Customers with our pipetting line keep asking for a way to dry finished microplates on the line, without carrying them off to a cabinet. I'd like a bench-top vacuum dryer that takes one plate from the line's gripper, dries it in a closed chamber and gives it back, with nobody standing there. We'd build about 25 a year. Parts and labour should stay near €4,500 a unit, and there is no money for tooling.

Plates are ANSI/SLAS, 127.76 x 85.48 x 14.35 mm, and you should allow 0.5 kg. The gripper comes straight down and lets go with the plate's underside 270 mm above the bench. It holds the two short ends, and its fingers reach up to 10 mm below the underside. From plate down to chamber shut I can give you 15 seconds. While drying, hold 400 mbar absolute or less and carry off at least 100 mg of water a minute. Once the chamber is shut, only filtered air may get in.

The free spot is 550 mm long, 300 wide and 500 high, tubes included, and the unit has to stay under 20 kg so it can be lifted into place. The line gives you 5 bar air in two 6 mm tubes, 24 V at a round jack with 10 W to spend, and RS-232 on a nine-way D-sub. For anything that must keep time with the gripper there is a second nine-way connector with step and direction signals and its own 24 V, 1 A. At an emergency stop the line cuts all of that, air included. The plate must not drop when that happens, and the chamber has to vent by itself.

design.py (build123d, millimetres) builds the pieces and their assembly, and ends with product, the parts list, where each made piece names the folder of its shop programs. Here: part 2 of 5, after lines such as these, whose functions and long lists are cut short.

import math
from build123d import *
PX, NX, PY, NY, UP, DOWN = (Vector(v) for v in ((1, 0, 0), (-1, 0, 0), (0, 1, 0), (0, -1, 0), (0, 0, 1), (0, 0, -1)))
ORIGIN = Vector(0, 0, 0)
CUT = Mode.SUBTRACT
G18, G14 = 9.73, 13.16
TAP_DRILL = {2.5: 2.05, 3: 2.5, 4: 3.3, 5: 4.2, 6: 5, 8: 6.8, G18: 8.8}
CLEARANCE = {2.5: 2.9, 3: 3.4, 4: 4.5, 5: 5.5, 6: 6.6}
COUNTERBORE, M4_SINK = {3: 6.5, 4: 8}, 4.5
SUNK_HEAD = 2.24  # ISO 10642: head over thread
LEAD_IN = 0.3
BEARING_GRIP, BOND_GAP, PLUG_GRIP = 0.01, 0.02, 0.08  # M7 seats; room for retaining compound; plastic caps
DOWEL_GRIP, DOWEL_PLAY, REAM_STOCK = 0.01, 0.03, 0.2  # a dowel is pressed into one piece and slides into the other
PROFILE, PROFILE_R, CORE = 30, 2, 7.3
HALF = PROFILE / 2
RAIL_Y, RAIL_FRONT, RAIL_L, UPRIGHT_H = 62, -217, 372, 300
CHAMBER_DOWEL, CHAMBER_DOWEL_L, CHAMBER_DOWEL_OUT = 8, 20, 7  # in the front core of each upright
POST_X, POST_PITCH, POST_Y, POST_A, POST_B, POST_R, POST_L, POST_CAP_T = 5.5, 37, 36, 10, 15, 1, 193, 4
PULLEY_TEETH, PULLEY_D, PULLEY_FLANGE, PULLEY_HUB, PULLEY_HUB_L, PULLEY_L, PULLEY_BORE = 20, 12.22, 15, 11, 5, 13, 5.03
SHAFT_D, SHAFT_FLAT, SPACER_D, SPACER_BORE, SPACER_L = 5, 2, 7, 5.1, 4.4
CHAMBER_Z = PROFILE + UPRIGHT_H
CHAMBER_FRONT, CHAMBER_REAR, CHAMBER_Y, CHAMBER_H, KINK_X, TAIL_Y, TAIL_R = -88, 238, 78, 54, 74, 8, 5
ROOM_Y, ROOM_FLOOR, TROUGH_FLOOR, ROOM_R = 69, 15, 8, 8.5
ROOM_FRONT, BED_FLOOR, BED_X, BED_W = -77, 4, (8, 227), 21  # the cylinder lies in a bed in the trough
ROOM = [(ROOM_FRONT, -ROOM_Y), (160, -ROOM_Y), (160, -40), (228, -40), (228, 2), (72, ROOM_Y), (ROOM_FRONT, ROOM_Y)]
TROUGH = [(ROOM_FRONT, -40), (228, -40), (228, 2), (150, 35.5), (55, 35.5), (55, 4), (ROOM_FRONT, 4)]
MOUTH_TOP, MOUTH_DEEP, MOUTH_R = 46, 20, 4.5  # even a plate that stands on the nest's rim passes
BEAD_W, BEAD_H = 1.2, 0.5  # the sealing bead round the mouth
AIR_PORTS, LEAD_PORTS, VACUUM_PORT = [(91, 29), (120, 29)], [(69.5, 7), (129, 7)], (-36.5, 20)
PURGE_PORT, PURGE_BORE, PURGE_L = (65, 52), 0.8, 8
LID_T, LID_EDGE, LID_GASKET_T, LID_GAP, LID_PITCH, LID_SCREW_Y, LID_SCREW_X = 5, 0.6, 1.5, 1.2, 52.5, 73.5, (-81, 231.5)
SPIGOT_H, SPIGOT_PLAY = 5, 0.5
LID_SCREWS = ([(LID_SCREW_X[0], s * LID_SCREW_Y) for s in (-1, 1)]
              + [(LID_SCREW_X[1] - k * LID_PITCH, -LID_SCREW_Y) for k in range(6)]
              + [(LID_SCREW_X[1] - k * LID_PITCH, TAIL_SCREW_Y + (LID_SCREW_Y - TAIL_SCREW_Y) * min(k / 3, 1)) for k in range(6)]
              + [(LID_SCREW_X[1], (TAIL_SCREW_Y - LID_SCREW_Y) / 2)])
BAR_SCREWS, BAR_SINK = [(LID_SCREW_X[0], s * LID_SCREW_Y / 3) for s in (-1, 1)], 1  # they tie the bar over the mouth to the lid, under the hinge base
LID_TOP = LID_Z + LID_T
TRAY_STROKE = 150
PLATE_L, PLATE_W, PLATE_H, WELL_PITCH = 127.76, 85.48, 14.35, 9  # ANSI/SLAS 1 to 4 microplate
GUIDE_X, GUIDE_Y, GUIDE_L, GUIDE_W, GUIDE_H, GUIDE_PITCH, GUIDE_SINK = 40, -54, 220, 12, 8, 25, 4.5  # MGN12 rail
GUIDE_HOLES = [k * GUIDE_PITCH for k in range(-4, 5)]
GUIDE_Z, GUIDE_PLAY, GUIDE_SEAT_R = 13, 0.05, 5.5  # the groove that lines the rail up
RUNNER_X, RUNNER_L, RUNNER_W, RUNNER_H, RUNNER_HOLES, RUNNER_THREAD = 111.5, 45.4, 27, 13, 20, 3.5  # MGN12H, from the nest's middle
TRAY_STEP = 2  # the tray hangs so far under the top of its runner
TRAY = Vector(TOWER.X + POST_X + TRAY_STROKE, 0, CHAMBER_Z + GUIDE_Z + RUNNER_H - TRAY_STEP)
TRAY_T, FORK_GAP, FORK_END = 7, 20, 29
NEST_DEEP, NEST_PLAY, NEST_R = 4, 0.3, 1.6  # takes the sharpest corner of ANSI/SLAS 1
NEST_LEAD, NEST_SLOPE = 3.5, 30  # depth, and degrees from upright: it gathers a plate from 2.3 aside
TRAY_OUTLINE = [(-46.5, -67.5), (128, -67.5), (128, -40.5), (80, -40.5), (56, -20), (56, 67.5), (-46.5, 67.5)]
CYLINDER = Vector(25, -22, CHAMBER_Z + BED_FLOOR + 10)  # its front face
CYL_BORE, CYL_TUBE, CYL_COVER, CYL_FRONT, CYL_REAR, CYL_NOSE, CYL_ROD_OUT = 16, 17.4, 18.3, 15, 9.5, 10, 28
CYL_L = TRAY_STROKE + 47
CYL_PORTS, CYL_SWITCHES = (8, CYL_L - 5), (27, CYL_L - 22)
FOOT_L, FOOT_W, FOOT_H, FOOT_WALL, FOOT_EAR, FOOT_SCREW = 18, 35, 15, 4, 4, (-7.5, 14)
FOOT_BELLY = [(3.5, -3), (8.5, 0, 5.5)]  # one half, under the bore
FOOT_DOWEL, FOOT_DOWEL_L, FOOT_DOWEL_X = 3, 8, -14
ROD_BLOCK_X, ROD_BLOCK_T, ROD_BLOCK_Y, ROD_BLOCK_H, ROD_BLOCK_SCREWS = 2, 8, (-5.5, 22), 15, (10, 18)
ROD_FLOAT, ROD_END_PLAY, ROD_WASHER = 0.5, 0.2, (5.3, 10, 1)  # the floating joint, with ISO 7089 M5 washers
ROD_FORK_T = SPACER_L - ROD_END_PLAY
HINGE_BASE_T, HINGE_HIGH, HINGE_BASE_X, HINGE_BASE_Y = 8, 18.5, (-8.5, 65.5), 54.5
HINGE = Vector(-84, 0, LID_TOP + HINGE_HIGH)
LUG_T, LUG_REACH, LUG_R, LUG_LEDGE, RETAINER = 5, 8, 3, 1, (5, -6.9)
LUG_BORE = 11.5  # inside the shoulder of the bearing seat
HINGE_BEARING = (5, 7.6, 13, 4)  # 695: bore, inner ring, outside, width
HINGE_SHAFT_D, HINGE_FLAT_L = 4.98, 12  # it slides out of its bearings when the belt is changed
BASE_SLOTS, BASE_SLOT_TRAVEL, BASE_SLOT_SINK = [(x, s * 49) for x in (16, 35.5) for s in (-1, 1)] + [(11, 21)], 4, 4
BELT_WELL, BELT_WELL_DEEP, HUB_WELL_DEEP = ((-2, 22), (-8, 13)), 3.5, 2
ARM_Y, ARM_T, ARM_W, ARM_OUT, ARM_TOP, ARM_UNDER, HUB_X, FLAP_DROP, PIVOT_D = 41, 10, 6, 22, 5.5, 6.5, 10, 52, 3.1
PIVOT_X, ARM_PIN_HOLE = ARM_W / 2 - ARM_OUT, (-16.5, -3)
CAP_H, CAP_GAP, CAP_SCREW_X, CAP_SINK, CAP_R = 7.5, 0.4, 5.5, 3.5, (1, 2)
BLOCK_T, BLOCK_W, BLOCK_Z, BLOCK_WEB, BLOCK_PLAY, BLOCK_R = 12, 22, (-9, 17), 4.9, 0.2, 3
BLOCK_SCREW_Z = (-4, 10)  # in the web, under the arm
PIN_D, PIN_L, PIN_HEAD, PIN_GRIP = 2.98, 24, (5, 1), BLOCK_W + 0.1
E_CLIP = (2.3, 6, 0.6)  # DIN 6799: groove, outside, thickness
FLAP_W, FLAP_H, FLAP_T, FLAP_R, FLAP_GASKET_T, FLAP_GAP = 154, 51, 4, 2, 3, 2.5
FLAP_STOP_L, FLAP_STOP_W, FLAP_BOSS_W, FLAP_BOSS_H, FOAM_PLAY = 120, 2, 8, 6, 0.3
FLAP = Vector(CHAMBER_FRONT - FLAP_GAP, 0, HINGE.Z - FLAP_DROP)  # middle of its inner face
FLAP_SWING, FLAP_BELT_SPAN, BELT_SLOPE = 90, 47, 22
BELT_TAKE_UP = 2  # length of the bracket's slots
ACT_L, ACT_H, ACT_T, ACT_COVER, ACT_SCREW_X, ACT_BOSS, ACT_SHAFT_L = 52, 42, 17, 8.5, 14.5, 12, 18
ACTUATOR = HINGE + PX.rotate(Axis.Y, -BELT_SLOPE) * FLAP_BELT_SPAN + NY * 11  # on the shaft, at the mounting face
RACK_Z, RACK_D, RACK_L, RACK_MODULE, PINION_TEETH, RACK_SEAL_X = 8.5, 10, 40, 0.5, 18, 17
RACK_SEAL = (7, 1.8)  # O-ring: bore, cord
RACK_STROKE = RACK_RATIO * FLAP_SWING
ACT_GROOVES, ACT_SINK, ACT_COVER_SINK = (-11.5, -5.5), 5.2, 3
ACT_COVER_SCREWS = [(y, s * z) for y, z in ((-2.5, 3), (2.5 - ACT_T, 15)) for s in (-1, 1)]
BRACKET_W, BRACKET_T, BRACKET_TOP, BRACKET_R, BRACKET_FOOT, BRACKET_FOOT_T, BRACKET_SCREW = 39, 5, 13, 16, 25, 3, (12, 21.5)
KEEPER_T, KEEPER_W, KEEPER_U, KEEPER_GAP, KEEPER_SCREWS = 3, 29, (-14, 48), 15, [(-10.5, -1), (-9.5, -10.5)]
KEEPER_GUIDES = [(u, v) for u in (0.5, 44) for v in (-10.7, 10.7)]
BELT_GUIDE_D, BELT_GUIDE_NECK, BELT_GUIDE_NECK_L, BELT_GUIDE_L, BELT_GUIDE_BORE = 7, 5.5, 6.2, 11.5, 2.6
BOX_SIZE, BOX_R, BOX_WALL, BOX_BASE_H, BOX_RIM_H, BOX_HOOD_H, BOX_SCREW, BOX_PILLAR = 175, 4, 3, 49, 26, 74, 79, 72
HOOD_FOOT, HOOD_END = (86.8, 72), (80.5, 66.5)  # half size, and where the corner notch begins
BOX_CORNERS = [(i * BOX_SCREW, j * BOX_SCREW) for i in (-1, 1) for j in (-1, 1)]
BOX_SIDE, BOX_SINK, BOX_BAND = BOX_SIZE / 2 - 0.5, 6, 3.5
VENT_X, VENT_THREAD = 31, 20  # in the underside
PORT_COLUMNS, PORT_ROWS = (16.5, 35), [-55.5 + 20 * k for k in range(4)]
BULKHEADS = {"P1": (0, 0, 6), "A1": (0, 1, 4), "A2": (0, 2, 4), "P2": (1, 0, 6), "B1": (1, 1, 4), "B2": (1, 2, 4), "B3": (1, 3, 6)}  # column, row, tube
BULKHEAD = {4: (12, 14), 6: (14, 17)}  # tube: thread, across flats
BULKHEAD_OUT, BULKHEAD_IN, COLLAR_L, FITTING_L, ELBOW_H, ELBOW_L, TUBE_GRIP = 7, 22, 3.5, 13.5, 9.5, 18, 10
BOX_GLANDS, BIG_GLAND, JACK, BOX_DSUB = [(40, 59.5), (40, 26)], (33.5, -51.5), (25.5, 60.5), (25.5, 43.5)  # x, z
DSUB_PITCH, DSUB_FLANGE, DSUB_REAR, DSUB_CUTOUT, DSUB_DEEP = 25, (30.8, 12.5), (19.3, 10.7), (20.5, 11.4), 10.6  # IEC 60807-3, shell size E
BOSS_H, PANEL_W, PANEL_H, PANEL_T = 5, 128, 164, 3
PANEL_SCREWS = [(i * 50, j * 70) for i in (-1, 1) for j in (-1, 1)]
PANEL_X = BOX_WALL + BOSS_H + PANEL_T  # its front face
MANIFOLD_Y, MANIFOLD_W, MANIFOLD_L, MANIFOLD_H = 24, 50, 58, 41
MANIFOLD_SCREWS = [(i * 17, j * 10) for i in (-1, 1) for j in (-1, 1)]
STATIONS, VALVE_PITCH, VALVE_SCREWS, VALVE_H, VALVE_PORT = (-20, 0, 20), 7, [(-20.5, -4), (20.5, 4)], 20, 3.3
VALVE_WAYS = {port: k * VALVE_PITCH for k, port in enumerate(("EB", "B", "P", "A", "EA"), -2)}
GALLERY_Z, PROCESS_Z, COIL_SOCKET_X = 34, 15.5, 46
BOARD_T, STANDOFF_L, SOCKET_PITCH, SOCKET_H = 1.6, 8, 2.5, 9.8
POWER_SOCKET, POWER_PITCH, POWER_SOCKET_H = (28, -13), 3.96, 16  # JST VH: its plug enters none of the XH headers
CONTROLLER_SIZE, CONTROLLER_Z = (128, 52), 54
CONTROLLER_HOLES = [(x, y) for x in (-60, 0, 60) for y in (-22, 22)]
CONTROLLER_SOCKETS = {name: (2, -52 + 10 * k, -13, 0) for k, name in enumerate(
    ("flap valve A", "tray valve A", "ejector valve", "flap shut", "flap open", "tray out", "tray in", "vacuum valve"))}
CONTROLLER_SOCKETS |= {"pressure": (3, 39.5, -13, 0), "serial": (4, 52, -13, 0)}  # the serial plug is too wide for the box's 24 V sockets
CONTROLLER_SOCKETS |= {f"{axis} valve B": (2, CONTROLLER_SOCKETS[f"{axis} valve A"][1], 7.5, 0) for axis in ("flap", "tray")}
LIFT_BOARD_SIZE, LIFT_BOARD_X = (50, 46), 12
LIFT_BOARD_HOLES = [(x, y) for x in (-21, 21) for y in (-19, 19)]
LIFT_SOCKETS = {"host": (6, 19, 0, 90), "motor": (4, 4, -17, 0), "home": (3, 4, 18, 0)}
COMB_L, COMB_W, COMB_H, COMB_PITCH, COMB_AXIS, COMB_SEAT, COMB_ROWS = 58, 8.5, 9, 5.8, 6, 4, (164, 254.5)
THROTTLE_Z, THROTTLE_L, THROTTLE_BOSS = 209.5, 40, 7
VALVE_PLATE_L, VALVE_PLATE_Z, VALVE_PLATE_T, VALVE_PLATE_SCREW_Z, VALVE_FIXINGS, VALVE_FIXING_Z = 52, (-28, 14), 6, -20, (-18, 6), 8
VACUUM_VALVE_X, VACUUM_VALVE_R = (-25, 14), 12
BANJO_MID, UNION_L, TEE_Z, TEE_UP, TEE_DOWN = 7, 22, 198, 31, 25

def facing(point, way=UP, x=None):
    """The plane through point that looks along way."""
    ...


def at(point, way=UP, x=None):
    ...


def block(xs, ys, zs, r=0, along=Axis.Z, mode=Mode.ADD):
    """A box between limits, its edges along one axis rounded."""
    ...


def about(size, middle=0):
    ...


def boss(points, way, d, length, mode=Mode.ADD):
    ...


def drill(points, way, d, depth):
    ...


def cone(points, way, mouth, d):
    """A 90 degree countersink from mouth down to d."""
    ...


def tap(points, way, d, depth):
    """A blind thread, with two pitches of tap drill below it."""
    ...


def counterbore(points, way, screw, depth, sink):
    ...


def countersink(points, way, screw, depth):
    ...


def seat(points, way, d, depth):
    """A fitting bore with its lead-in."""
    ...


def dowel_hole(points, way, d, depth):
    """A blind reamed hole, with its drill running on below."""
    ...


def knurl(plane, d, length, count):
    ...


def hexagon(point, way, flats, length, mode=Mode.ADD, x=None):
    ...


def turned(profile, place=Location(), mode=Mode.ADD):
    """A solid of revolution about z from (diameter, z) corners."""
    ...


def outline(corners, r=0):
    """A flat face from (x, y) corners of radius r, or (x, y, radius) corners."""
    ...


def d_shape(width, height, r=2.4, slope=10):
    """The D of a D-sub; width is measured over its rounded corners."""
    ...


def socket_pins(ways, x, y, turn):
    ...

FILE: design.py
def make_board(size, holes, sockets):
    with BuildPart() as p:
        with BuildSketch():
            Rectangle(*size)
            with Locations(*holes):
                Circle(1.6, mode=CUT)
            with Locations(*[pin for socket in sockets.values() for pin in socket_pins(*socket)]):
                Circle(0.5, mode=CUT)
        extrude(amount=BOARD_T)
    return p.part


def make_lift_board():
    return make_board(LIFT_BOARD_SIZE, LIFT_BOARD_HOLES, LIFT_SOCKETS)


def make_controller_board():
    board = make_board(CONTROLLER_SIZE, CONTROLLER_HOLES, CONTROLLER_SOCKETS)
    with BuildPart() as p:
        add(board)
        drill([(POWER_SOCKET[0] + s * POWER_PITCH / 2, POWER_SOCKET[1], 0) for s in (-1, 1)], UP, 1.7, BOARD_T)
    return p.part


# Chamber and tray

def chamber_plan(front=CHAMBER_FRONT):
    return outline([(front, -CHAMBER_Y), (CHAMBER_REAR, -CHAMBER_Y, TAIL_R), (CHAMBER_REAR, TAIL_Y, TAIL_R), (KINK_X, CHAMBER_Y), (front, CHAMBER_Y)])


def bed_plan():
    (front, rear), (near, far) = BED_X, about(BED_W, CYLINDER.Y)
    return outline([(front, near), (rear, near), (rear, far), (front, far)], ROOM_R)


def guide_seat_plan():
    with BuildSketch() as plan:
        with Locations((GUIDE_X, GUIDE_Y)):
            RectangleRounded(GUIDE_L + 2 * GUIDE_SEAT_R, GUIDE_W + GUIDE_PLAY, GUIDE_SEAT_R)
    return plan.sketch


def make_chamber():
    with BuildPart() as p:
        extrude(chamber_plan(), CHAMBER_H)
        extrude(Plane.XY.offset(ROOM_FLOOR) * outline(ROOM, ROOM_R), CHAMBER_H, mode=CUT)
        extrude(Plane.XY.offset(TROUGH_FLOOR) * outline(TROUGH, ROOM_R), ROOM_FLOOR - TROUGH_FLOOR, mode=CUT)
        extrude(Plane.XY.offset(BED_FLOOR) * bed_plan(), TROUGH_FLOOR - BED_FLOOR, mode=CUT)
        extrude(Plane.XY.offset(GUIDE_Z) * guide_seat_plan(), ROOM_FLOOR - GUIDE_Z, mode=CUT)
        block((CHAMBER_FRONT - BEAD_H, CHAMBER_FRONT), about(2 * (ROOM_Y + BEAD_W)), (TROUGH_FLOOR - BEAD_W, MOUTH_TOP + BEAD_W), MOUTH_R + BEAD_W, Axis.X)
        block((CHAMBER_FRONT - BEAD_H, CHAMBER_FRONT + MOUTH_DEEP), about(2 * ROOM_Y), (TROUGH_FLOOR, MOUTH_TOP), MOUTH_R, Axis.X, CUT)
        tap([(x, y, CHAMBER_H) for x, y in LID_SCREWS], DOWN, 3, 8)
        tap([(x, y, CHAMBER_H) for x, y in BAR_SCREWS], DOWN, 3, 5.6)
        tap([(GUIDE_X + x, GUIDE_Y, GUIDE_Z) for x in GUIDE_HOLES], DOWN, 3, 8)
        tap([(CYLINDER.X + FOOT_SCREW[0], CYLINDER.Y + s * FOOT_SCREW[1], TROUGH_FLOOR) for s in (-1, 1)], DOWN, 3, 5)
        dowel_hole([(CYLINDER.X + FOOT_DOWEL_X, CYLINDER.Y + s * FOOT_SCREW[1], TROUGH_FLOOR) for s in (-1, 1)], DOWN, FOOT_DOWEL - DOWEL_GRIP, FOOT_DOWEL_L - FOOT_EAR)
        dowel_hole([(-HALF, s * RAIL_Y, 0) for s in (-1, 1)], UP, CHAMBER_DOWEL + DOWEL_PLAY, CHAMBER_DOWEL_OUT + 1)
        tap([(PROFILE + HALF, s * RAIL_Y, 0) for s in (-1, 1)], UP, 6, 9.5)
        drill([(x, y, 0) for x, y in AIR_PORTS], UP, 5, TROUGH_FLOOR)
        drill([(x, y, 0) for x, y in LEAD_PORTS], UP, 8, TROUGH_FLOOR)
        drill([(*VACUUM_PORT, 0), (*PURGE_PORT, 0)], UP, G18, ROOM_FLOOR)
    return p.part


def make_purge_nozzle():
    """Flush in the floor. It lets in 5 L/min of room air, which spreads along the lid, sweeps the wells and leaves under the plate's front edge.

    The ejector then holds 330 mbar and draws 15 L/min, enough to carry off 200 mg of water a minute when saturated.
    """
    with BuildPart() as p:
        boss([ORIGIN], DOWN, G18, PURGE_L)
        hexagon(ORIGIN, DOWN, 5, PURGE_L - 2, CUT)
        drill([ORIGIN], DOWN, PURGE_BORE, PURGE_L)
    return p.part


def spigot_plan():
    with BuildSketch() as plan:
        add(outline(ROOM, ROOM_R))
        offset(amount=-SPIGOT_PLAY)
    return plan.sketch


def make_lid():
    """The spigot locates it, keeps the gasket from being drawn in, and leaves the hinge base's threads blind."""
    with BuildPart() as p:
        extrude(chamber_plan(), LID_T)
        chamfer(p.edges().group_by(Axis.Z)[-1], LID_EDGE)
        extrude(spigot_plan(), SPIGOT_H, dir=DOWN)
        countersink([(x, y, LID_T) for x, y in LID_SCREWS + BAR_SCREWS], DOWN, 3, LID_T)
        cone([(x, y, LID_T) for x, y in BAR_SCREWS], DOWN, SUNK_HEAD * 3 + 2 * BAR_SINK, 3)
        tap([(HINGE.X + x, y, LID_T) for x, y in BASE_SLOTS], DOWN, 3, 7)
    return p.part


def make_lid_gasket():
    with BuildPart() as p:
        with BuildSketch():
            add(chamber_plan())
            add(outline(ROOM, ROOM_R), mode=CUT)
            with Locations(*LID_SCREWS, *BAR_SCREWS):
                Circle(CLEARANCE[3] / 2, mode=CUT)
        extrude(amount=LID_GASKET_T)
    return p.part


def nest_plan():
    with BuildSketch() as plan:
        RectangleRounded(PLATE_W + 2 * NEST_PLAY, PLATE_L + 2 * NEST_PLAY, NEST_R)
    return plan.sketch


def make_tray():
    """A fork of three tines: the posts pass through its two gaps."""
    with BuildPart() as p:
        extrude(outline(TRAY_OUTLINE, 5), TRAY_T)
        for s in (-1, 1):
            block((-PLATE_W, FORK_END), about(FORK_GAP, s * POST_Y), (0, TRAY_T), 5, mode=CUT)
        extrude(Plane.XY.offset(TRAY_T - NEST_DEEP) * nest_plan(), NEST_DEEP, mode=CUT)
        extrude(Plane.XY.offset(TRAY_T - NEST_LEAD) * nest_plan(), NEST_LEAD, taper=-NEST_SLOPE, mode=CUT)
        block(about(RUNNER_L + 1, RUNNER_X), about(RUNNER_W + 1, GUIDE_Y), (0, TRAY_STEP), mode=CUT)
        drill([(RUNNER_X + i * RUNNER_HOLES / 2, GUIDE_Y + j * RUNNER_HOLES / 2, 0) for i in (-1, 1) for j in (-1, 1)], UP, CLEARANCE[3], TRAY_T)
        countersink([(ROD_BLOCK_X - TRAY.X, CYLINDER.Y + y, TRAY_T - NEST_DEEP) for y in ROD_BLOCK_SCREWS], DOWN, 3, TRAY_T)
    return p.part


def make_microplate():
    with BuildPart() as p:
        block(about(PLATE_W), about(PLATE_L), (0, 2.5), 3.2)
        block(about(PLATE_W - 3), about(PLATE_L - 3), (2.5, PLATE_H), 2)
        with BuildSketch(Plane.XY.offset(PLATE_H)):
            with GridLocations(WELL_PITCH, WELL_PITCH, 8, 12):
                Rectangle(7.6, 7.6)
        extrude(amount=-11, mode=CUT)
    return p.part


def make_ball_rail():
    with BuildPart() as p:
        block(about(GUIDE_L), about(GUIDE_W), (0, GUIDE_H))
        for s in (-1, 1):
            block(about(GUIDE_L), about(2, s * GUIDE_W / 2), (4.5, 6.5), mode=CUT)
        for d, depth in ((3.5, GUIDE_H), (6, GUIDE_SINK)):
            drill([(x, 0, GUIDE_H) for x in GUIDE_HOLES], DOWN, d, depth)
    return p.part


def make_rail_runner():
    with BuildPart() as p:
        block(about(32.4), about(RUNNER_W), (3, RUNNER_H))
        block(about(RUNNER_L), about(RUNNER_W - 1), (3, RUNNER_H - 0.5))
        block(about(RUNNER_L), about(GUIDE_W + 0.06), (3, GUIDE_H + 0.3), mode=CUT)
        for s in (-1, 1):
            block(about(RUNNER_L), about(1.8, s * GUIDE_W / 2), (4.53, 6.47))
        drill([(i * RUNNER_HOLES / 2, j * RUNNER_HOLES / 2, RUNNER_H) for i in (-1, 1) for j in (-1, 1)], DOWN, 3, RUNNER_THREAD)
    return p.part


def make_tray_cylinder():
    """The front face is x = 0, and the rod leaves toward -x."""
    with BuildPart() as p:
        boss([ORIGIN], PX, CYL_TUBE, CYL_L)
        for xs in ((0, CYL_FRONT), (CYL_L - CYL_REAR, CYL_L)):
            block(xs, about(CYL_COVER), about(CYL_COVER), 4, Axis.X)
        boss([ORIGIN], NX, CYL_NOSE, 8)
        drill([(CYL_FRONT, 0, 0)], PX, CYL_BORE, CYL_L - CYL_FRONT - CYL_REAR)
        drill([(-8, 0, 0)], PX, SHAFT_D + 0.06, CYL_FRONT)
        drill([(CYL_PORTS[0] - 2, 0, 0)], PX, 7.5, CYL_PORTS[1] - CYL_PORTS[0] + 4)
        drill([(x, CYL_COVER / 2, 0) for x in CYL_PORTS], NY, 5, 4.5)
        drill([(x, 0, 0) for x in CYL_PORTS], PY, 2.5, CYL_COVER / 2)
    return p.part


def make_piston_rod():
    face, end = CYL_FRONT + TRAY_STROKE, CYL_L - CYL_REAR
    with BuildPart() as p:
        turned([(0, -CYL_ROD_OUT), (SHAFT_D - 1, -CYL_ROD_OUT), (SHAFT_D, 0.5 - CYL_ROD_OUT), (SHAFT_D, face), (CYL_BORE - 0.06, face), (CYL_BORE - 0.06, end), (0, end)], at(ORIGIN, PX))
    return p.part


def make_cylinder_switch():
    """A reed switch on a steel band round the cylinder's tube."""
    with BuildPart() as p:
        boss([(-3, 0, 0)], PX, CYL_TUBE + 0.8, 6)
        block(about(22), (CYL_TUBE / 2 - 0.3, CYL_TUBE / 2 + 4.5), about(5))
        drill([(-11, 0, 0)], PX, CYL_TUBE, 22)
    return p.part


def make_cylinder_foot():
    """Two dowels set it square to the rail's groove; a socket passes between its ears to the nose nut."""
    half = FOOT_BELLY + [(FOOT_W / 2, 0), (FOOT_W / 2, FOOT_H)]
    with BuildPart() as p:
        extrude(Plane.YZ * outline(half + [(-c[0], *c[1:]) for c in reversed(half)]), FOOT_WALL, dir=NX)
        for s in (-1, 1):
            block((-FOOT_L, 0), (s * BED_W / 2, s * FOOT_W / 2), (0, FOOT_EAR))
        seat([(0, 0, CYLINDER.Z - CHAMBER_Z - TROUGH_FLOOR)], NX, CYL_NOSE + 0.1, FOOT_WALL)
        drill([(FOOT_SCREW[0], s * FOOT_SCREW[1], 0) for s in (-1, 1)], UP, CLEARANCE[3], FOOT_EAR)
        seat([(FOOT_DOWEL_X, s * FOOT_SCREW[1], 0) for s in (-1, 1)], UP, FOOT_DOWEL + DOWEL_PLAY, FOOT_EAR)
    return p.part


def make_rod_block():
    """Hangs under the tray. Its fork drops over a spacer that is locked on the rod between two washers, and so passes on push and pull only."""
    front, rear = about(ROD_BLOCK_T)
    rod, gap = CYLINDER.Z - TRAY.Z, SPACER_D + 2 * ROD_FLOAT
    with BuildPart() as p:
        block((front, rear), ROD_BLOCK_Y, (-ROD_BLOCK_H, 0))
        block((front, rear - ROD_FORK_T), (ROD_BLOCK_Y[0], ROD_WASHER[1] / 2 + 1), (-ROD_BLOCK_H, 0), mode=CUT)
        drill([(front, 0, rod)], PX, gap, ROD_BLOCK_T)
        block((front, rear), about(gap), (-ROD_BLOCK_H, rod), mode=CUT)
        tap([(0, y, 0) for y in ROD_BLOCK_SCREWS], DOWN, 3, 8.5)
    return p.part


# Flap and its drive

def hinge_base_plan():
    (front, rear), side = HINGE_BASE_X, HINGE_BASE_Y + LUG_LEDGE
    return outline([(front, -side, 1), (rear, -side, 3), (rear, side, 3), (front, side, 1)])


def make_hinge_base():
    """The origin lies on the lid, under the hinge axis."""
    front, top = HINGE_BASE_X[0], HINGE_HIGH + LUG_REACH
    lug = outline([(front, 0), (LUG_REACH, 0), (LUG_REACH, top, LUG_R), (front, top, LUG_R)])
    with BuildPart() as p:
        extrude(hinge_base_plan(), HINGE_BASE_T)
        extrude(Plane.XZ * lug, HINGE_BASE_Y, both=True)
        block(HINGE_BASE_X, about(2 * (HINGE_BASE_Y - LUG_T)), (HINGE_BASE_T, top), mode=CUT)
        block(*BELT_WELL, (HINGE_BASE_T - BELT_WELL_DEEP, HINGE_BASE_T), 2.7, mode=CUT)
        for s in (-1, 1):
            block((front - 5, LUG_REACH), about(ARM_T + 2, s * ARM_Y), (HINGE_BASE_T - HUB_WELL_DEEP, HINGE_BASE_T), 2.7, mode=CUT)
            drill([(RETAINER[0], s * HINGE_BASE_Y, HINGE_HIGH + RETAINER[1])], NY * s, 2.5, LUG_T)
            seat([(0, s * HINGE_BASE_Y, HINGE_HIGH)], NY * s, HINGE_BEARING[2] - BEARING_GRIP, HINGE_BEARING[3])
            drill([(0, s * HINGE_BASE_Y, HINGE_HIGH)], NY * s, LUG_BORE, LUG_T)
        drill([(ACTUATOR.X - HINGE.X + s * BRACKET_SCREW[0], ACTUATOR.Y + BRACKET_SCREW[1], 0) for s in (-1, 1)], UP, 3, HINGE_BASE_T)
        for width, depth in ((COUNTERBORE[3], BASE_SLOT_SINK), (CLEARANCE[3], HINGE_BASE_T)):
            with BuildSketch(Plane.XY.offset(HINGE_BASE_T)):
                with Locations(*BASE_SLOTS):
                    SlotCenterToCenter(BASE_SLOT_TRAVEL, width)
            extrude(amount=-depth, mode=CUT)
    return p.part


def hinge_flats():
    """Where the arm caps and the pulley's set screw bear, along the hinge shaft."""
    return -ARM_Y, ACTUATOR.Y + BRACKET_T + KEEPER_T + PULLEY_HUB_L / 2, ARM_Y


def make_hinge_shaft():
    with BuildPart() as p:
        Cylinder(HINGE_SHAFT_D / 2, 2 * HINGE_BASE_Y)
        chamfer(p.edges().filter_by(GeomType.CIRCLE), LEAD_IN)
        for z in hinge_flats():
            block((SHAFT_FLAT, SHAFT_D), about(SHAFT_D), about(HINGE_FLAT_L, z), mode=CUT)
    return p.part


def make_flap_arm():
    """Drawn lying, round the hinge axis. It runs on past the pin to the end of the block, and there stops the flap from tipping."""
    inner, tip, step = ARM_W - ARM_OUT, BLOCK_Z[0] - FLAP_DROP, -HUB_X - 0.3
    with BuildPart() as p:
        with BuildSketch():
            add(outline([(HUB_X, 0), (HUB_X, -ARM_UNDER, 1.5), (inner, -ARM_UNDER, 5), (inner, tip, 1), (-ARM_OUT, tip, 2.5), (-ARM_OUT, ARM_TOP, 4),
                         (step, ARM_TOP), (step, 0, 2.2)]))
            Circle(SHAFT_D / 2, mode=CUT)
            with Locations((PIVOT_X, -FLAP_DROP)):
                Circle(PIVOT_D / 2, mode=CUT)
        extrude(amount=ARM_T / 2, both=True)
        drill([(s * CAP_SCREW_X, 0, 0) for s in (-1, 1)], NY, 3, ARM_UNDER)
        drill([(*ARM_PIN_HOLE, ARM_T / 2)], DOWN, 1.5, 2)
    return p.part


def make_arm_cap():
    """Its groove bears on the shaft's flat, and a gap is left to the arm."""
    with BuildPart() as p:
        extrude(outline([(HUB_X, CAP_GAP), (HUB_X, CAP_H, CAP_R[0]), (-HUB_X, CAP_H, CAP_R[0]), (-HUB_X, CAP_GAP, CAP_R[1])]), ARM_T / 2, both=True)
        block(about(SHAFT_D + 0.2), (0, SHAFT_FLAT), about(ARM_T), mode=CUT)
        counterbore([(s * CAP_SCREW_X, CAP_H, 0) for s in (-1, 1)], NY, 3, CAP_H, CAP_SINK)
    return p.part


def make_flap_block():
    """x = 0 is the flap's outer face, and y = 0 the height of the pivot pin."""
    low, high = BLOCK_Z
    pivot = HINGE.X + PIVOT_X - FLAP.X + FLAP_T
    with BuildPart() as p:
        extrude(outline([(0, low), (0, high), (-BLOCK_T, high, BLOCK_R), (-BLOCK_T, low, BLOCK_R)]), BLOCK_W / 2, both=True)
        block((-BLOCK_T, -BLOCK_WEB), BLOCK_Z, about(ARM_T + BLOCK_PLAY), mode=CUT)
        drill([(pivot, 0, BLOCK_W / 2)], DOWN, PIVOT_D, BLOCK_W)
        countersink([(-BLOCK_WEB, z, 0) for z in BLOCK_SCREW_Z], PX, 3, BLOCK_WEB)
    return p.part


def make_pivot_pin():
    (head, high), (groove, outside, clip) = PIN_HEAD, E_CLIP
    with BuildPart() as p:
        turned([(0, -PIN_L), (PIN_D - 2 * LEAD_IN, -PIN_L), (PIN_D, LEAD_IN - PIN_L), (PIN_D, 0), (head, 0), (head, high), (0, high)])
        turned([(groove, 0), (outside, 0), (outside, -clip - 0.05), (groove, -clip - 0.05)], Pos(0, 0, -PIN_GRIP), CUT)
    return p.part


def flap_plan():
    with BuildSketch() as plan:
        RectangleRounded(FLAP_W, FLAP_H, FLAP_R)
    return plan.sketch


def flap_lands(play=0, mode=Mode.ADD):
    """A stop along each long edge, and two bosses that keep the blocks' threads blind."""
    for s in (-1, 1):
        block(about(FLAP_STOP_L + 2 * play), (s * (FLAP_H / 2 - FLAP_STOP_W - play), s * FLAP_H / 2), (0, FLAP_GAP + 2 * play), mode=mode)
    with BuildSketch() as bosses:
        with Locations(*[(s * ARM_Y, sum(BLOCK_SCREW_Z) / 2) for s in (-1, 1)]):
            SlotCenterToCenter(BLOCK_SCREW_Z[1] - BLOCK_SCREW_Z[0], FLAP_BOSS_W + 2 * play, rotation=90)
    extrude(bosses.sketch, FLAP_BOSS_H, mode=mode)


def make_flap():
    """Drawn with its inner face up, on z = 0. Its stops bear on the chamber and take the vacuum's 360 N."""
    with BuildPart() as p:
        extrude(flap_plan(), -FLAP_T)
        flap_lands()
        tap([(s * ARM_Y, z, -FLAP_T) for s in (-1, 1) for z in BLOCK_SCREW_Z], UP, 3, 6.5)
    return p.part

def make_flap_gasket():
    """Soft closed-cell EPDM. The actuator lays it flat on the bead; the vacuum draws the flap on to its stops, which leaves 33% of squeeze there and 17% beside it."""
    with BuildPart() as p:
        extrude(flap_plan(), FLAP_GASKET_T)
        flap_lands(FOAM_PLAY, CUT)
    return p.part


def make_actuator_bracket():
    """The origin lies on the actuator's shaft, at its mounting face."""
    foot = LID_TOP + HINGE_BASE_T - ACTUATOR.Z
    left, right = about(BRACKET_W)
    with BuildPart() as p:
        extrude(Plane.XZ * outline([(left, foot), (right, foot), (right, BRACKET_TOP, BRACKET_R), (left, BRACKET_TOP, BRACKET_R)]), BRACKET_T, dir=PY)
        block((left, right), (0, BRACKET_FOOT), (foot, foot + BRACKET_FOOT_T))
        seat([ORIGIN], PY, ACT_BOSS + 0.1, BRACKET_T)
        drill([(s * ACT_SCREW_X, 0, 0) for s in (-1, 1)], PY, 4, BRACKET_T)
        drill([keeper_plane().from_local_coords(uv) - ACTUATOR for uv in KEEPER_SCREWS], NY, 2.5, BRACKET_T)
        with BuildSketch(Plane.XY.offset(foot)):
            with Locations(*[(s * BRACKET_SCREW[0], BRACKET_SCREW[1]) for s in (-1, 1)]):
                SlotCenterToCenter(BELT_TAKE_UP, CLEARANCE[3])  # to tension the belt
        extrude(amount=BRACKET_FOOT_T, mode=CUT)
    return p.part


def keeper_plane():
    """The bracket's outer face, with x along the belt toward the hinge."""
    return facing(ACTUATOR + PY * BRACKET_T, PY, NX.rotate(Axis.Y, -BELT_SLOPE))


def keeper_blank():
    start, end = KEEPER_U
    with BuildSketch() as blank:
        with Locations(((start + end) / 2, 0)):
            RectangleRounded(end - start, KEEPER_W, 3)
        with Locations((end, 0)):
            SlotCenterToCenter(2 * end, KEEPER_GAP, mode=CUT)
    return blank.sketch


def make_belt_keeper():
    with BuildPart() as p:
        extrude(keeper_blank(), KEEPER_T)
        drill([(u, v, 0) for u, v in KEEPER_SCREWS], UP, CLEARANCE[2.5], KEEPER_T)
        drill([(u, v, 0) for u, v in KEEPER_GUIDES], UP, 2.5, KEEPER_T)
    return p.part


def make_belt_guide():
    with BuildPart() as p:
        turned([(BELT_GUIDE_BORE, 0), (BELT_GUIDE_NECK, 0), (BELT_GUIDE_NECK, BELT_GUIDE_NECK_L), (BELT_GUIDE_D, BELT_GUIDE_NECK_L + 0.75),
                (BELT_GUIDE_D, BELT_GUIDE_L), (BELT_GUIDE_BORE, BELT_GUIDE_L)])
    return p.part


def switch_grooves():
    for y in ACT_GROOVES:
        block(about(2 * ACT_L), about(4, y), (ACT_H / 2 - 4, ACT_H / 2), mode=CUT)


def make_actuator_body():
    mid = -ACT_T / 2
    with BuildPart() as p:
        block(about(ACT_L), (-ACT_T, 0), about(ACT_H), 0.8, Axis.X)
        for s in (-1, 1):
            block(about(ACT_L), (-ACT_T, 0.8 - ACT_T), (s * 9.3, s * 16), mode=CUT)
        switch_grooves()
        boss([ORIGIN], PY, ACT_BOSS, 2)
        drill([(-ACT_L / 2, mid, s * RACK_Z) for s in (-1, 1)], PX, RACK_D, ACT_L)
        drill([(0, 2, 0)], NY, SHAFT_D + 1, ACT_T + 2)
        drill([(0, -1.5, 0)], NY, 11, ACT_T - 3)
        counterbore([(s * ACT_SCREW_X, -ACT_T, 0) for s in (-1, 1)], PY, 4, ACT_T, ACT_SINK)
        for s in (-1, 1):
            drill([(s * ACT_L / 2, y, z) for y, z in ACT_COVER_SCREWS], NX * s, 2.5, 6)
        drill([(s * 7.8, -ACT_T, 0) for s in (-1, 1)], PY, 3, 2)
    return p.part


def cover_screws(ports):
    """The stop cover faces the other way."""
    return [(y if ports else -ACT_T - y, z) for y, z in ACT_COVER_SCREWS]


def make_actuator_cover(ports):
    """x = 0 lies on the body. Both covers have two M5 threads: air ports at the rear, stop bolts at the front."""
    with BuildPart() as p:
        block((0, ACT_COVER), (-ACT_T, 0), about(ACT_H), 0.8, Axis.X)
        switch_grooves()
        for y, z in cover_screws(ports):
            recess = (0.8 * z, 1.5 * z) if abs(z) > RACK_Z else (0, 1.9 * z)
            block((ACT_COVER - ACT_COVER_SINK, ACT_COVER), about(5.4, y), recess, mode=CUT)
            drill([(0, y, z)], PX, CLEARANCE[2.5], ACT_COVER)
        if ports:
            for y in (0, -ACT_T):
                block((0, 3), about(1, y), about(ACT_H - 5), mode=CUT)
            drill([(5, 0, 15)], NY, 2, 0.5)  # a plugged cross drilling
        drill([(0, -ACT_T / 2, s * RACK_Z) for s in (-1, 1)], PX, 5, ACT_COVER)
    return p.part


def make_stop_bolt():
    reach = ACT_COVER + (ACT_L - RACK_L - RACK_STROKE) / 2
    with BuildPart() as p:
        boss([(0, 0, -reach)], UP, 5, reach + 7)
        boss([ORIGIN], UP, 10, 1.2)
        hexagon((0, 0, 1.2), UP, 8, 3)
        hexagon((0, 0, 7), DOWN, 2.5, 2, CUT)
    return p.part


def make_pinion_shaft():
    """Along z from the mounting face, with involute teeth of 20 degrees."""
    pitch_r = RACK_MODULE * PINION_TEETH / 2
    base_r = pitch_r * math.cos(math.radians(20))

    def involute(r):
        angle = math.acos(min(base_r / r, 1))
        return math.tan(angle) - angle

    def flank(r, side):
        angle = side * (math.pi / 2 / PINION_TEETH - 0.005 + involute(pitch_r) - involute(r))
        return r * math.cos(angle), r * math.sin(angle)

    root_r, tip_r = pitch_r - 1.25 * RACK_MODULE, pitch_r + RACK_MODULE
    with BuildPart() as p:
        boss([(0, 0, 0.5 - ACT_T)], UP, SHAFT_D, ACT_T - 0.5 + ACT_SHAFT_L)
        with BuildSketch(mode=Mode.PRIVATE) as tooth:
            with BuildLine():
                for s in (-1, 1):
                    ThreePointArc(flank(base_r, s), flank(pitch_r + 0.1, s), flank(tip_r, s))
                Line(flank(tip_r, -1), flank(tip_r, 1))
                Polyline(flank(base_r, -1), flank(root_r - 0.2, -1), flank(root_r - 0.2, 1), flank(base_r, 1))
            make_face()
        with BuildSketch(Plane.XY.offset(-ACT_T / 2)):
            Circle(root_r)
            with PolarLocations(0, PINION_TEETH):
                add(tooth.sketch)
        extrude(amount=3.95, both=True)
        block((SHAFT_FLAT, SHAFT_D), about(SHAFT_D), (6, ACT_SHAFT_L), mode=CUT)
        hexagon((0, 0, 0.5 - ACT_T), UP, 2.5, 2, CUT)
        drill([(0, 0, ACT_SHAFT_L)], DOWN, 2.5, 4)
    return p.part


def make_rack_piston():
    """Along x, teeth down; a gap stands at half the stroke from its middle."""
    pitch, line, lean = math.pi * RACK_MODULE, RACK_MODULE * PINION_TEETH / 2 - RACK_Z, math.tan(math.radians(20))
    half = [(pitch / 4 + 0.02 - h * lean, line + h) for h in (-RACK_MODULE, 1.25 * RACK_MODULE)]
    with BuildPart() as p:
        boss([(-RACK_L / 2, 0, 0)], PX, RACK_D - 0.08, RACK_L)
        block(about(24), about(RACK_D), (-RACK_D, line - RACK_MODULE), mode=CUT)
        with BuildSketch(Plane.XZ):
            with Locations(*[(RACK_STROKE / 2 + k * pitch, 0) for k in range(-8, 5)]):
                add(outline(half + [(-x, z) for x, z in reversed(half)]))
        extrude(amount=RACK_D / 2, both=True, mode=CUT)
        for s in (-1, 1):
            turned([(RACK_SEAL[0], -1.2), (RACK_D, -1.2), (RACK_D, 1.2), (RACK_SEAL[0], 1.2)], at((s * RACK_SEAL_X, 0, 0), PX), CUT)
    return p.part


def make_piston_seal():
    bore, cord = RACK_SEAL
    with BuildPart() as p:
        Torus((bore + cord) / 2, cord / 2)
    return p.part


def make_actuator_switch():
    with BuildPart() as p:
        block(about(22), about(4), (-4, -0.3))
        block(about(0.5, -8), about(2.4), (-0.9, 0), mode=CUT)
    return p.part


def make_tie_mount(size, tied):
    with BuildPart() as p:
        block(about(size), about(size), (0, 1.5), 1.5)
        with BuildSketch(Plane.XY.offset(1.5)):
            Rectangle(11, 11)
        extrude(amount=3, taper=25)
        block(about(size), about(3.4), (1.5, 3.2), mode=CUT)
        block(about(3.4), about(size), (1.5, 3.2), mode=CUT)
        block(about(4), about(4), (1.5, 5), mode=CUT)
        if tied:
            block((-9, -5), about(2.5), (1.5, 2.5))
            block((-9.5, -5.5), about(4.5), (2.5, 8.5), 1)
            block((-8, -7), about(2.5), (8.5, 12))
    return p.part


# Control box: drawn with z out of the back plate, x across and y up

def notched(half, notch):
    """A square with its four corners notched for the cover screws."""
    corner = [Vector(half, notch), Vector(notch, notch), Vector(notch, half)]
    return outline([(*tuple(c.rotate(Axis.Z, turn))[:2], r) for turn in (0, 90, 180, 270) for c, r in zip(corner, (1.5, 7, 1.5))])


def make_box_base():
    inner = BOX_SIDE - BOX_WALL
    with BuildPart() as p:
        with BuildSketch():
            RectangleRounded(BOX_SIZE, BOX_SIZE, BOX_R)
            with PolarLocations(BOX_SIZE / 2, 4):
                Rectangle(BOX_SIZE - 2 * BOX_SIDE, 2 * BOX_PILLAR, mode=CUT)
        extrude(amount=BOX_BASE_H)
        with BuildSketch(Plane.XY.offset(BOX_BASE_H - BOX_BAND)):  # the seam under the rim, across the corner pillars
            Rectangle(BOX_SIZE + 1, BOX_SIZE + 1)
            RectangleRounded(2 * BOX_SIDE, 2 * BOX_SIDE, BOX_R, mode=CUT)
        extrude(amount=0.8, mode=CUT)
        extrude(Plane.XY.offset(BOX_WALL) * notched(inner, BOX_PILLAR), BOX_BASE_H, mode=CUT)
        boss([(x, y, BOX_WALL) for x, y in PANEL_SCREWS], UP, 8, BOSS_H)
        drill([(x, y, BOX_WALL + BOSS_H) for x, y in PANEL_SCREWS], DOWN, 2.3, 7)
        drill([(x, y, 0) for x, y in BOX_CORNERS], UP, CLEARANCE[4], BOX_BASE_H)
        drill([(x, y, BOX_WALL) for x, y in BOX_CORNERS], UP, 8, BOX_BASE_H)
        for column, row, tube in BULKHEADS.values():
            drill([(-BOX_SIDE, PORT_ROWS[row], PORT_COLUMNS[column])], PX, BULKHEAD[tube][0] + 0.3, BOX_WALL)
        screws = [(BOX_DSUB[0] + s * DSUB_PITCH / 2, BOX_DSUB[1]) for s in (-1, 1)]
        for spots, d in ((BOX_GLANDS, 12.3), ([BIG_GLAND], 20.3), ([JACK], 8.2), (screws, CLEARANCE[3])):
            drill([(BOX_SIDE, y, z) for z, y in spots], NX, d, BOX_WALL)
        extrude(facing((BOX_SIDE, *reversed(BOX_DSUB)), PX, DOWN) * d_shape(*DSUB_CUTOUT), BOX_WALL, dir=NX, mode=CUT)
        drill([(0, -BOX_SIDE, VENT_X)], PY, VENT_THREAD + 0.3, BOX_WALL)
    return p.part


def make_box_cover():
    top, edge = BOX_RIM_H + BOX_HOOD_H, 2
    with BuildPart() as p:
        block(about(BOX_SIZE), about(BOX_SIZE), (0, BOX_RIM_H), BOX_R)
        chamfer(p.edges().group_by(Axis.Z)[0], 0.7)
        loft([Plane.XY.offset(BOX_RIM_H) * notched(*HOOD_FOOT), Plane.XY.offset(top - edge) * notched(*HOOD_END),
              Plane.XY.offset(top) * notched(HOOD_END[0] - edge, HOOD_END[1] - 1)], ruled=True)
        block(about(2 * HOOD_END[1] + 1), about(2 * HOOD_END[1] + 1), (top - 0.6, top), 3, mode=CUT)
        room, room_end = (notched(half - BOX_WALL, notch - BOX_WALL) for half, notch in (HOOD_FOOT, HOOD_END))
        loft([room, Plane.XY.offset(BOX_RIM_H) * room, Plane.XY.offset(top - BOX_WALL - 0.6) * room_end], ruled=True, mode=CUT)
        drill([(x, y, 0) for x, y in BOX_CORNERS], UP, 8.4, BOX_RIM_H)
        drill([(x, y, BOX_RIM_H) for x, y in BOX_CORNERS], DOWN, 12, BOX_SINK)
    return p.part


def make_cover_screw():
    with BuildPart() as p:
        turned([(0, -34), (7, -34), (8, -33), (8, 0), (10.5, 0), (10.5, 4.5), (9.5, 5), (0, 5)])
        block(about(7), about(1.4), (2.5, 5), mode=CUT)
        block(about(1.4), about(7), (2.5, 5), mode=CUT)
    return p.part


def panel_blank():
    with BuildSketch() as blank:
        RectangleRounded(PANEL_W, PANEL_H, 4)
        with Locations(*PANEL_SCREWS):
            Circle(CLEARANCE[3] / 2, mode=CUT)
        with Locations(*[(MANIFOLD_Y + x, PORT_ROWS[2] + y) for x, y in MANIFOLD_SCREWS]):
            Circle(CLEARANCE[4] / 2, mode=CUT)
    return blank.sketch


def make_mounting_panel():
    with BuildPart() as p:
        extrude(panel_blank(), PANEL_T)
        drill([(x, CONTROLLER_Z + y, 0) for x, y in CONTROLLER_HOLES], UP, 3, PANEL_T)
    return p.part


def manifold_outlets():
    """For each working port: its bulkhead, x of the valve's port, the station, and the outlet's height."""
    return [(name, VALVE_WAYS[name[0]], STATIONS[row - 1], PORT_COLUMNS[column] - PANEL_X) for name, (column, row, tube) in BULKHEADS.items() if row]


def make_manifold():
    """P2 feeds the flap and tray valves and P1 the ejector valve; two galleries take the exhaust."""
    side, end, bore = -MANIFOLD_W / 2, MANIFOLD_L / 2, TAP_DRILL[5]
    galleries = [((0, -end, GALLERY_Z), PY, end + STATIONS[1] + 3), ((0, -end, PROCESS_Z), PY, end + STATIONS[2] + 3)]
    galleries += [((s * 2 * VALVE_PITCH, end, GALLERY_Z), NY, end - STATIONS[0] + 3) for s in (-1, 1)]
    galleries += [((side, y, z), PX, x - side + 2) for name, x, y, z in manifold_outlets()]
    risers = [(s * 2 * VALVE_PITCH, y, GALLERY_Z) for s in (-1, 1) for y in STATIONS] + [outlet[1:] for outlet in manifold_outlets()]
    risers += [(0, y, z) for y, z in zip(STATIONS, (GALLERY_Z, GALLERY_Z, PROCESS_Z))]
    with BuildPart() as p:
        block(about(MANIFOLD_W), about(MANIFOLD_L), (0, MANIFOLD_H))
        for mouth, way, depth in galleries:
            drill([mouth], way, bore, depth)
            drill([mouth], way, 5, 6)
        for x, y, z in risers:
            drill([(x, y, MANIFOLD_H)], DOWN, VALVE_PORT, MANIFOLD_H - z)
        tap([(x, station + y, MANIFOLD_H) for station in STATIONS for x, y in VALVE_SCREWS], DOWN, 3, 6.5)
        tap([(x, y, 0) for x, y in MANIFOLD_SCREWS], UP, 4, 10)
    return p.part


def make_air_valve(coils, *at_rest):
    """A sub-base valve, 15 wide, with a coil and socket at the ends named in coils; at_rest: the pairs of ports that are joined without current."""
    with BuildPart() as p:
        block(about(48), about(15), (0, VALVE_H), 1)
        for s in coils:
            block((s * 24, s * 52), about(14), (1, VALVE_H), 1.5, Axis.X)
            block(about(8, s * COIL_SOCKET_X), about(8), (VALVE_H, VALVE_H + 6))
        drill([(x, y, 0) for x, y in VALVE_SCREWS], UP, 3.2, VALVE_H)
        drill([(x, 0, 0) for x in VALVE_WAYS.values()], UP, VALVE_PORT, 8)
        for pair in at_rest:
            block([VALVE_WAYS[port] for port in pair], about(3), (5, 8), mode=CUT)
    return p.part


# Air fittings: z = 0 is the face that seats

def collar_sleeve(tube, z):
    """The barbed sleeve of a release collar, as it lies in a fitting's mouth at z."""
    return [(tube + 1.2, z), (tube + 1.2, z - 2.5), (tube + 2.4, z - 2.5), (tube + 1.2, z - 4), (tube, z - 4)]


def make_collar(tube):
    with BuildPart() as p:
        turned([*reversed(collar_sleeve(tube, 0)), (tube + 2, 0), (tube + 2, 2), (tube + 4, 2), (tube + 4, COLLAR_L - 0.4), (tube + 3.2, COLLAR_L), (tube, COLLAR_L)])
    return p.part


def make_push_fitting(tube):
    floor = FITTING_L + COLLAR_L - TUBE_GRIP
    with BuildPart() as p:
        turned([(2.5, -3.5), (5, -3.5), (5, 0), (7, 0), (7, 4.5), (tube + 4, 5), (tube + 4, FITTING_L), *collar_sleeve(tube, FITTING_L), (tube, floor), (2.5, floor)])
    return p.part


def make_push_elbow(tube):
    with BuildPart() as p:
        boss([(0, 0, -3.5)], UP, 5, ELBOW_H + 3.5)
        hexagon(ORIGIN, UP, 7, 3.5)
        boss([(-4, 0, ELBOW_H)], PX, tube + 4, ELBOW_L + 4)
        drill([(ELBOW_L, 0, ELBOW_H)], NX, tube, TUBE_GRIP)
        drill([(-2, 0, ELBOW_H)], PX, 3, ELBOW_L)
        drill([(0, 0, -3.5)], UP, 2.5, ELBOW_H + 3.5)
    return p.part


def make_bulkhead(tube):
    """z = 0 is the outside of the box wall."""
    thread, flats = BULKHEAD[tube]
    floor = BULKHEAD_OUT + COLLAR_L - TUBE_GRIP
    with BuildPart() as p:
        turned([(0, -BULKHEAD_IN), (thread, -BULKHEAD_IN), (thread, BULKHEAD_OUT - 0.8), (thread - 1.6, BULKHEAD_OUT), *collar_sleeve(tube, BULKHEAD_OUT),
                (tube, floor), (0, floor)])
        hexagon((0, 0, -BOX_WALL), DOWN, flats, 4)
        drill([(0, 0, -BULKHEAD_IN)], UP, tube, TUBE_GRIP)
        drill([(0, 0, floor)], DOWN, tube - 1, BULKHEAD_IN)
    return p.part


def make_silencer(thread):
    with BuildPart() as p:
        turned([(0, -4), (thread, -4), (thread, 3), (thread + 1.5, 3), (thread, 9), (0, 9)])
        hexagon(ORIGIN, UP, round(thread + 3), 3)
        drill([(0, 0, -4)], UP, thread - 2.5, 11)
    return p.part


def make_throttle():
    """An inline speed control along z, its needle toward -y."""
    end = THROTTLE_L / 2
    half = [(9.3, 5), (9.3, end - 3), (6.5, end - 3), (6.5, end - 1.6), (9, end - 1.6), (9, end)]
    with BuildPart() as p:
        turned([(0, -end)] + [(d, -z) for d, z in reversed(half)] + [(8, -4), (8, 4)] + half + [(0, end)])
        boss([(0, 5.2, 0)], NY, 10.4, THROTTLE_BOSS + 5.2)
        for s in (-1, 1):
            drill([(0, 0, s * end)], DOWN * s, 4, TUBE_GRIP)
        drill([(0, 0, -end)], UP, 2.5, THROTTLE_L)
        drill([(0, -THROTTLE_BOSS, 0)], PY, 4, 4)
    return p.part


def make_throttle_needle():
    with BuildPart() as p:
        turned([(0, -3.5), (4, -3.5), (4, 9), (6, 9), (6, 13.4), (5, 14), (0, 14)])
        knurl(Plane.XY.offset(9), 6, 5, 14)
    return p.part


def make_tube_comb():
    with BuildPart() as p:
        with BuildSketch(Plane.XZ):
            Rectangle(COMB_L, COMB_H, align=(Align.CENTER, Align.MIN))
            with Locations((0, COMB_AXIS)):
                with GridLocations(COMB_PITCH, 0, 10, 1):
                    Circle(2, mode=CUT)
                    Rectangle(3.2, COMB_H, align=(Align.CENTER, Align.MIN), mode=CUT)
        extrude(amount=COMB_W / 2, both=True)
        drill([(-HALF, 0, 0)], UP, CLEARANCE[3], COMB_H)
        drill([(-HALF, 0, COMB_SEAT)], UP, 5.7, COMB_H)
        drill([(k * COMB_PITCH, 0, 0) for k in (-4.5, -0.5)], UP, 3, COMB_AXIS)
    return p.part


def passing(before, point, after):
    """The heading at a point of the circle through it and its neighbours."""
    a, b = point - before, after - point
    return (a / a.dot(a) + b / b.dot(b)).normalized()


def tube_arcs(points, leave, arrive):
    """Two tangent arcs from each point to the next, as (start, heading, end)."""
    ways = [leave, *map(passing, points, points[1:], points[2:]), arrive]
    for a, u, b, v in zip(points, ways, points[1:], ways[1:]):
        chord, both = b - a, u + v
        reach = chord.dot(chord) / (chord.dot(both) + math.sqrt(chord.dot(both) ** 2 + 2 * (1 - u.dot(v)) * chord.dot(chord)))
        near, far = a + u * reach, b - v * reach
        yield a, u, (near + far) / 2
        yield (near + far) / 2, (far - near).normalized(), b


def make_tube(d, bore, start, through, end):
    """A tube from its own start through points to its end; start and end are (point, heading, straight length)."""
    (a, leave, first), (b, arrive, last) = start, end
    points = [leave * first, *(Vector(c) - a for c in through), b - a - arrive * last]
    with BuildPart() as p:
        with BuildLine() as path:
            Line(ORIGIN, points[0])
            for begin, way, finish in tube_arcs(points, leave, arrive):
                TangentArc(begin, finish, tangent=way)
            Line(points[-1], b - a)
        with BuildSketch(mode=Mode.PRIVATE) as ring:
            Circle(d / 2)
            Circle(bore / 2, mode=CUT)
        head, tail = (Plane(origin=point, z_dir=way) * ring.face() for point, way in ((ORIGIN, leave), (b - a, arrive)))
        walls = [face for circle in head.wires() for face in Shell.sweep(circle, path.wire()).faces()]
        add(Solid(Shell([head, *walls, tail])), clean=False)
    return p.part


# Vacuum line: 8 mm push-on fittings with knurled nuts

def union_leg(point, way, length):
    place = Plane(origin=point, z_dir=way)
    turned([(0, 0), (9, 0), (9, length - 12), (12, length - 12), (12, length - 1), (10.5, length), (0, length)], place.location)
    hexagon(Vector(point) + way * (length - 12), way, 12.5, 4, x=place.x_dir)
    knurl(place.offset(length - 7), 12, 7, 20)


def union_bore(point, way, length):
    drill([point], way, 5.5, length)
    drill([Vector(point) + way * length], -way, 8, TUBE_GRIP)


def make_banjo(thread):
    """The hollow bolt and its ring, with the outlet toward +x."""
    ring, mid = round(thread + 5), (0, 0, BANJO_MID)
    with BuildPart() as p:
        turned([(0, -7), (thread, -7), (thread, 0), (ring - 1, 0), (ring - 1, 1.2), (ring, 1.2), (ring, 12.4), (ring - 1.5, 12.4), (ring - 1.5, 14), (0, 14)])
        hexagon((0, 0, 14), UP, ring - 1, 4.5, x=PY)
        union_leg(mid, PX, UNION_L)
        drill([(0, 0, -7)], UP, 6, 18)
        union_bore(mid, PX, UNION_L)
    return p.part


def make_vacuum_tee():
    with BuildPart() as p:
        turned([(0, -TEE_DOWN), (13, -TEE_DOWN), (13, 12 - TEE_DOWN), (10, 13 - TEE_DOWN), (10, 9), (12.4, 10), (12.4, TEE_UP - 12), (0, TEE_UP - 12)])
        union_leg(ORIGIN, UP, TEE_UP)
        union_leg(ORIGIN, PX, UNION_L)
        union_bore(ORIGIN, UP, TEE_UP)
        drill([(0, 0, 5)], DOWN, 6, TEE_DOWN + 5)
        union_bore(ORIGIN, PX, UNION_L)
        drill([(0, 0, -TEE_DOWN)], UP, G18, 9)
    return p.part


def make_vacuum_elbow():
    with BuildPart() as p:
        Sphere(5.6, rotation=(90, 0, 180))
        for way in (UP, PX):
            union_leg(way * 2, way, UNION_L - 2)
        Box(6, 6, 6, mode=CUT)
        for way in (UP, PX):
            union_bore(ORIGIN, way, UNION_L)
    return p.part


def make_vacuum_union():
    with BuildPart() as p:
        boss([ORIGIN], DOWN, G18, 7)
        union_leg(ORIGIN, UP, 16)
        hexagon(ORIGIN, UP, 14, 3.5)
        union_bore((0, 0, -7), UP, 23)
    return p.part


def make_valve_plate():
    """z = 0 lies on the upright."""
    with BuildPart() as p:
        block(about(VALVE_PLATE_L), VALVE_PLATE_Z, (0, VALVE_PLATE_T), 3)
        countersink([(s * HALF, VALVE_PLATE_SCREW_Z, VALVE_PLATE_T) for s in (-1, 1)], DOWN, 4, VALVE_PLATE_T)
        countersink([(-x, VALVE_FIXING_Z, 0) for x in VALVE_FIXINGS], UP, 4, VALVE_PLATE_T)
    return p.part


def make_vacuum_valve():
    """3/2: the front port leads to the chamber, the top one to the ejector and the rear one to the vent filter."""
    front, rear = VACUUM_VALVE_X
    mid = (front + rear) / 2
    with BuildPart() as p:
        block(VACUUM_VALVE_X, about(2 * VACUUM_VALVE_R), about(2 * VACUUM_VALVE_R), 1.5, Axis.X)
        boss([(mid, VACUUM_VALVE_R, 0)], PY, 10, 38)
        drill([(front, 0, 0)], PX, G14, 9)
        drill([(rear, 0, 0)], NX, G18, 7)
        drill([(mid, 0, VACUUM_VALVE_R)], DOWN, G18, 7)
        drill([(front, 0, 0)], PX, 5, rear - front)
        drill([(x, -VACUUM_VALVE_R, VALVE_FIXING_Z) for x in VALVE_FIXINGS], PY, 4, 7.5)
    return p.part


def make_valve_coil():
    """With its plug toward +x, and the plug's gland toward +y."""
    mid, face = sum(VACUUM_VALVE_X) / 2, VACUUM_VALVE_R
    with BuildPart() as p:
        block((mid - 14, 18), (face, face + 38), about(24), 3, Axis.Y)
        block((18, 34), (face + 7, face + 35), about(22), 1.5, Axis.X)
        block((34, 36), (face + 8, face + 34), about(20))
        block((36, 61), (face + 7, face + 37), about(22), 2, Axis.X)
        boss([(51, face + 37, 0)], PY, 16, 6)
        hexagon((51, face + 43, 0), PY, 18, 10)
        boss([(61, face + 19, 0)], PX, 5, 1.2)
        drill([(51, face + 53, 0)], NY, 5.2, 12)
        drill([(mid, face, 0)], PY, 10, 38)
    return p.part
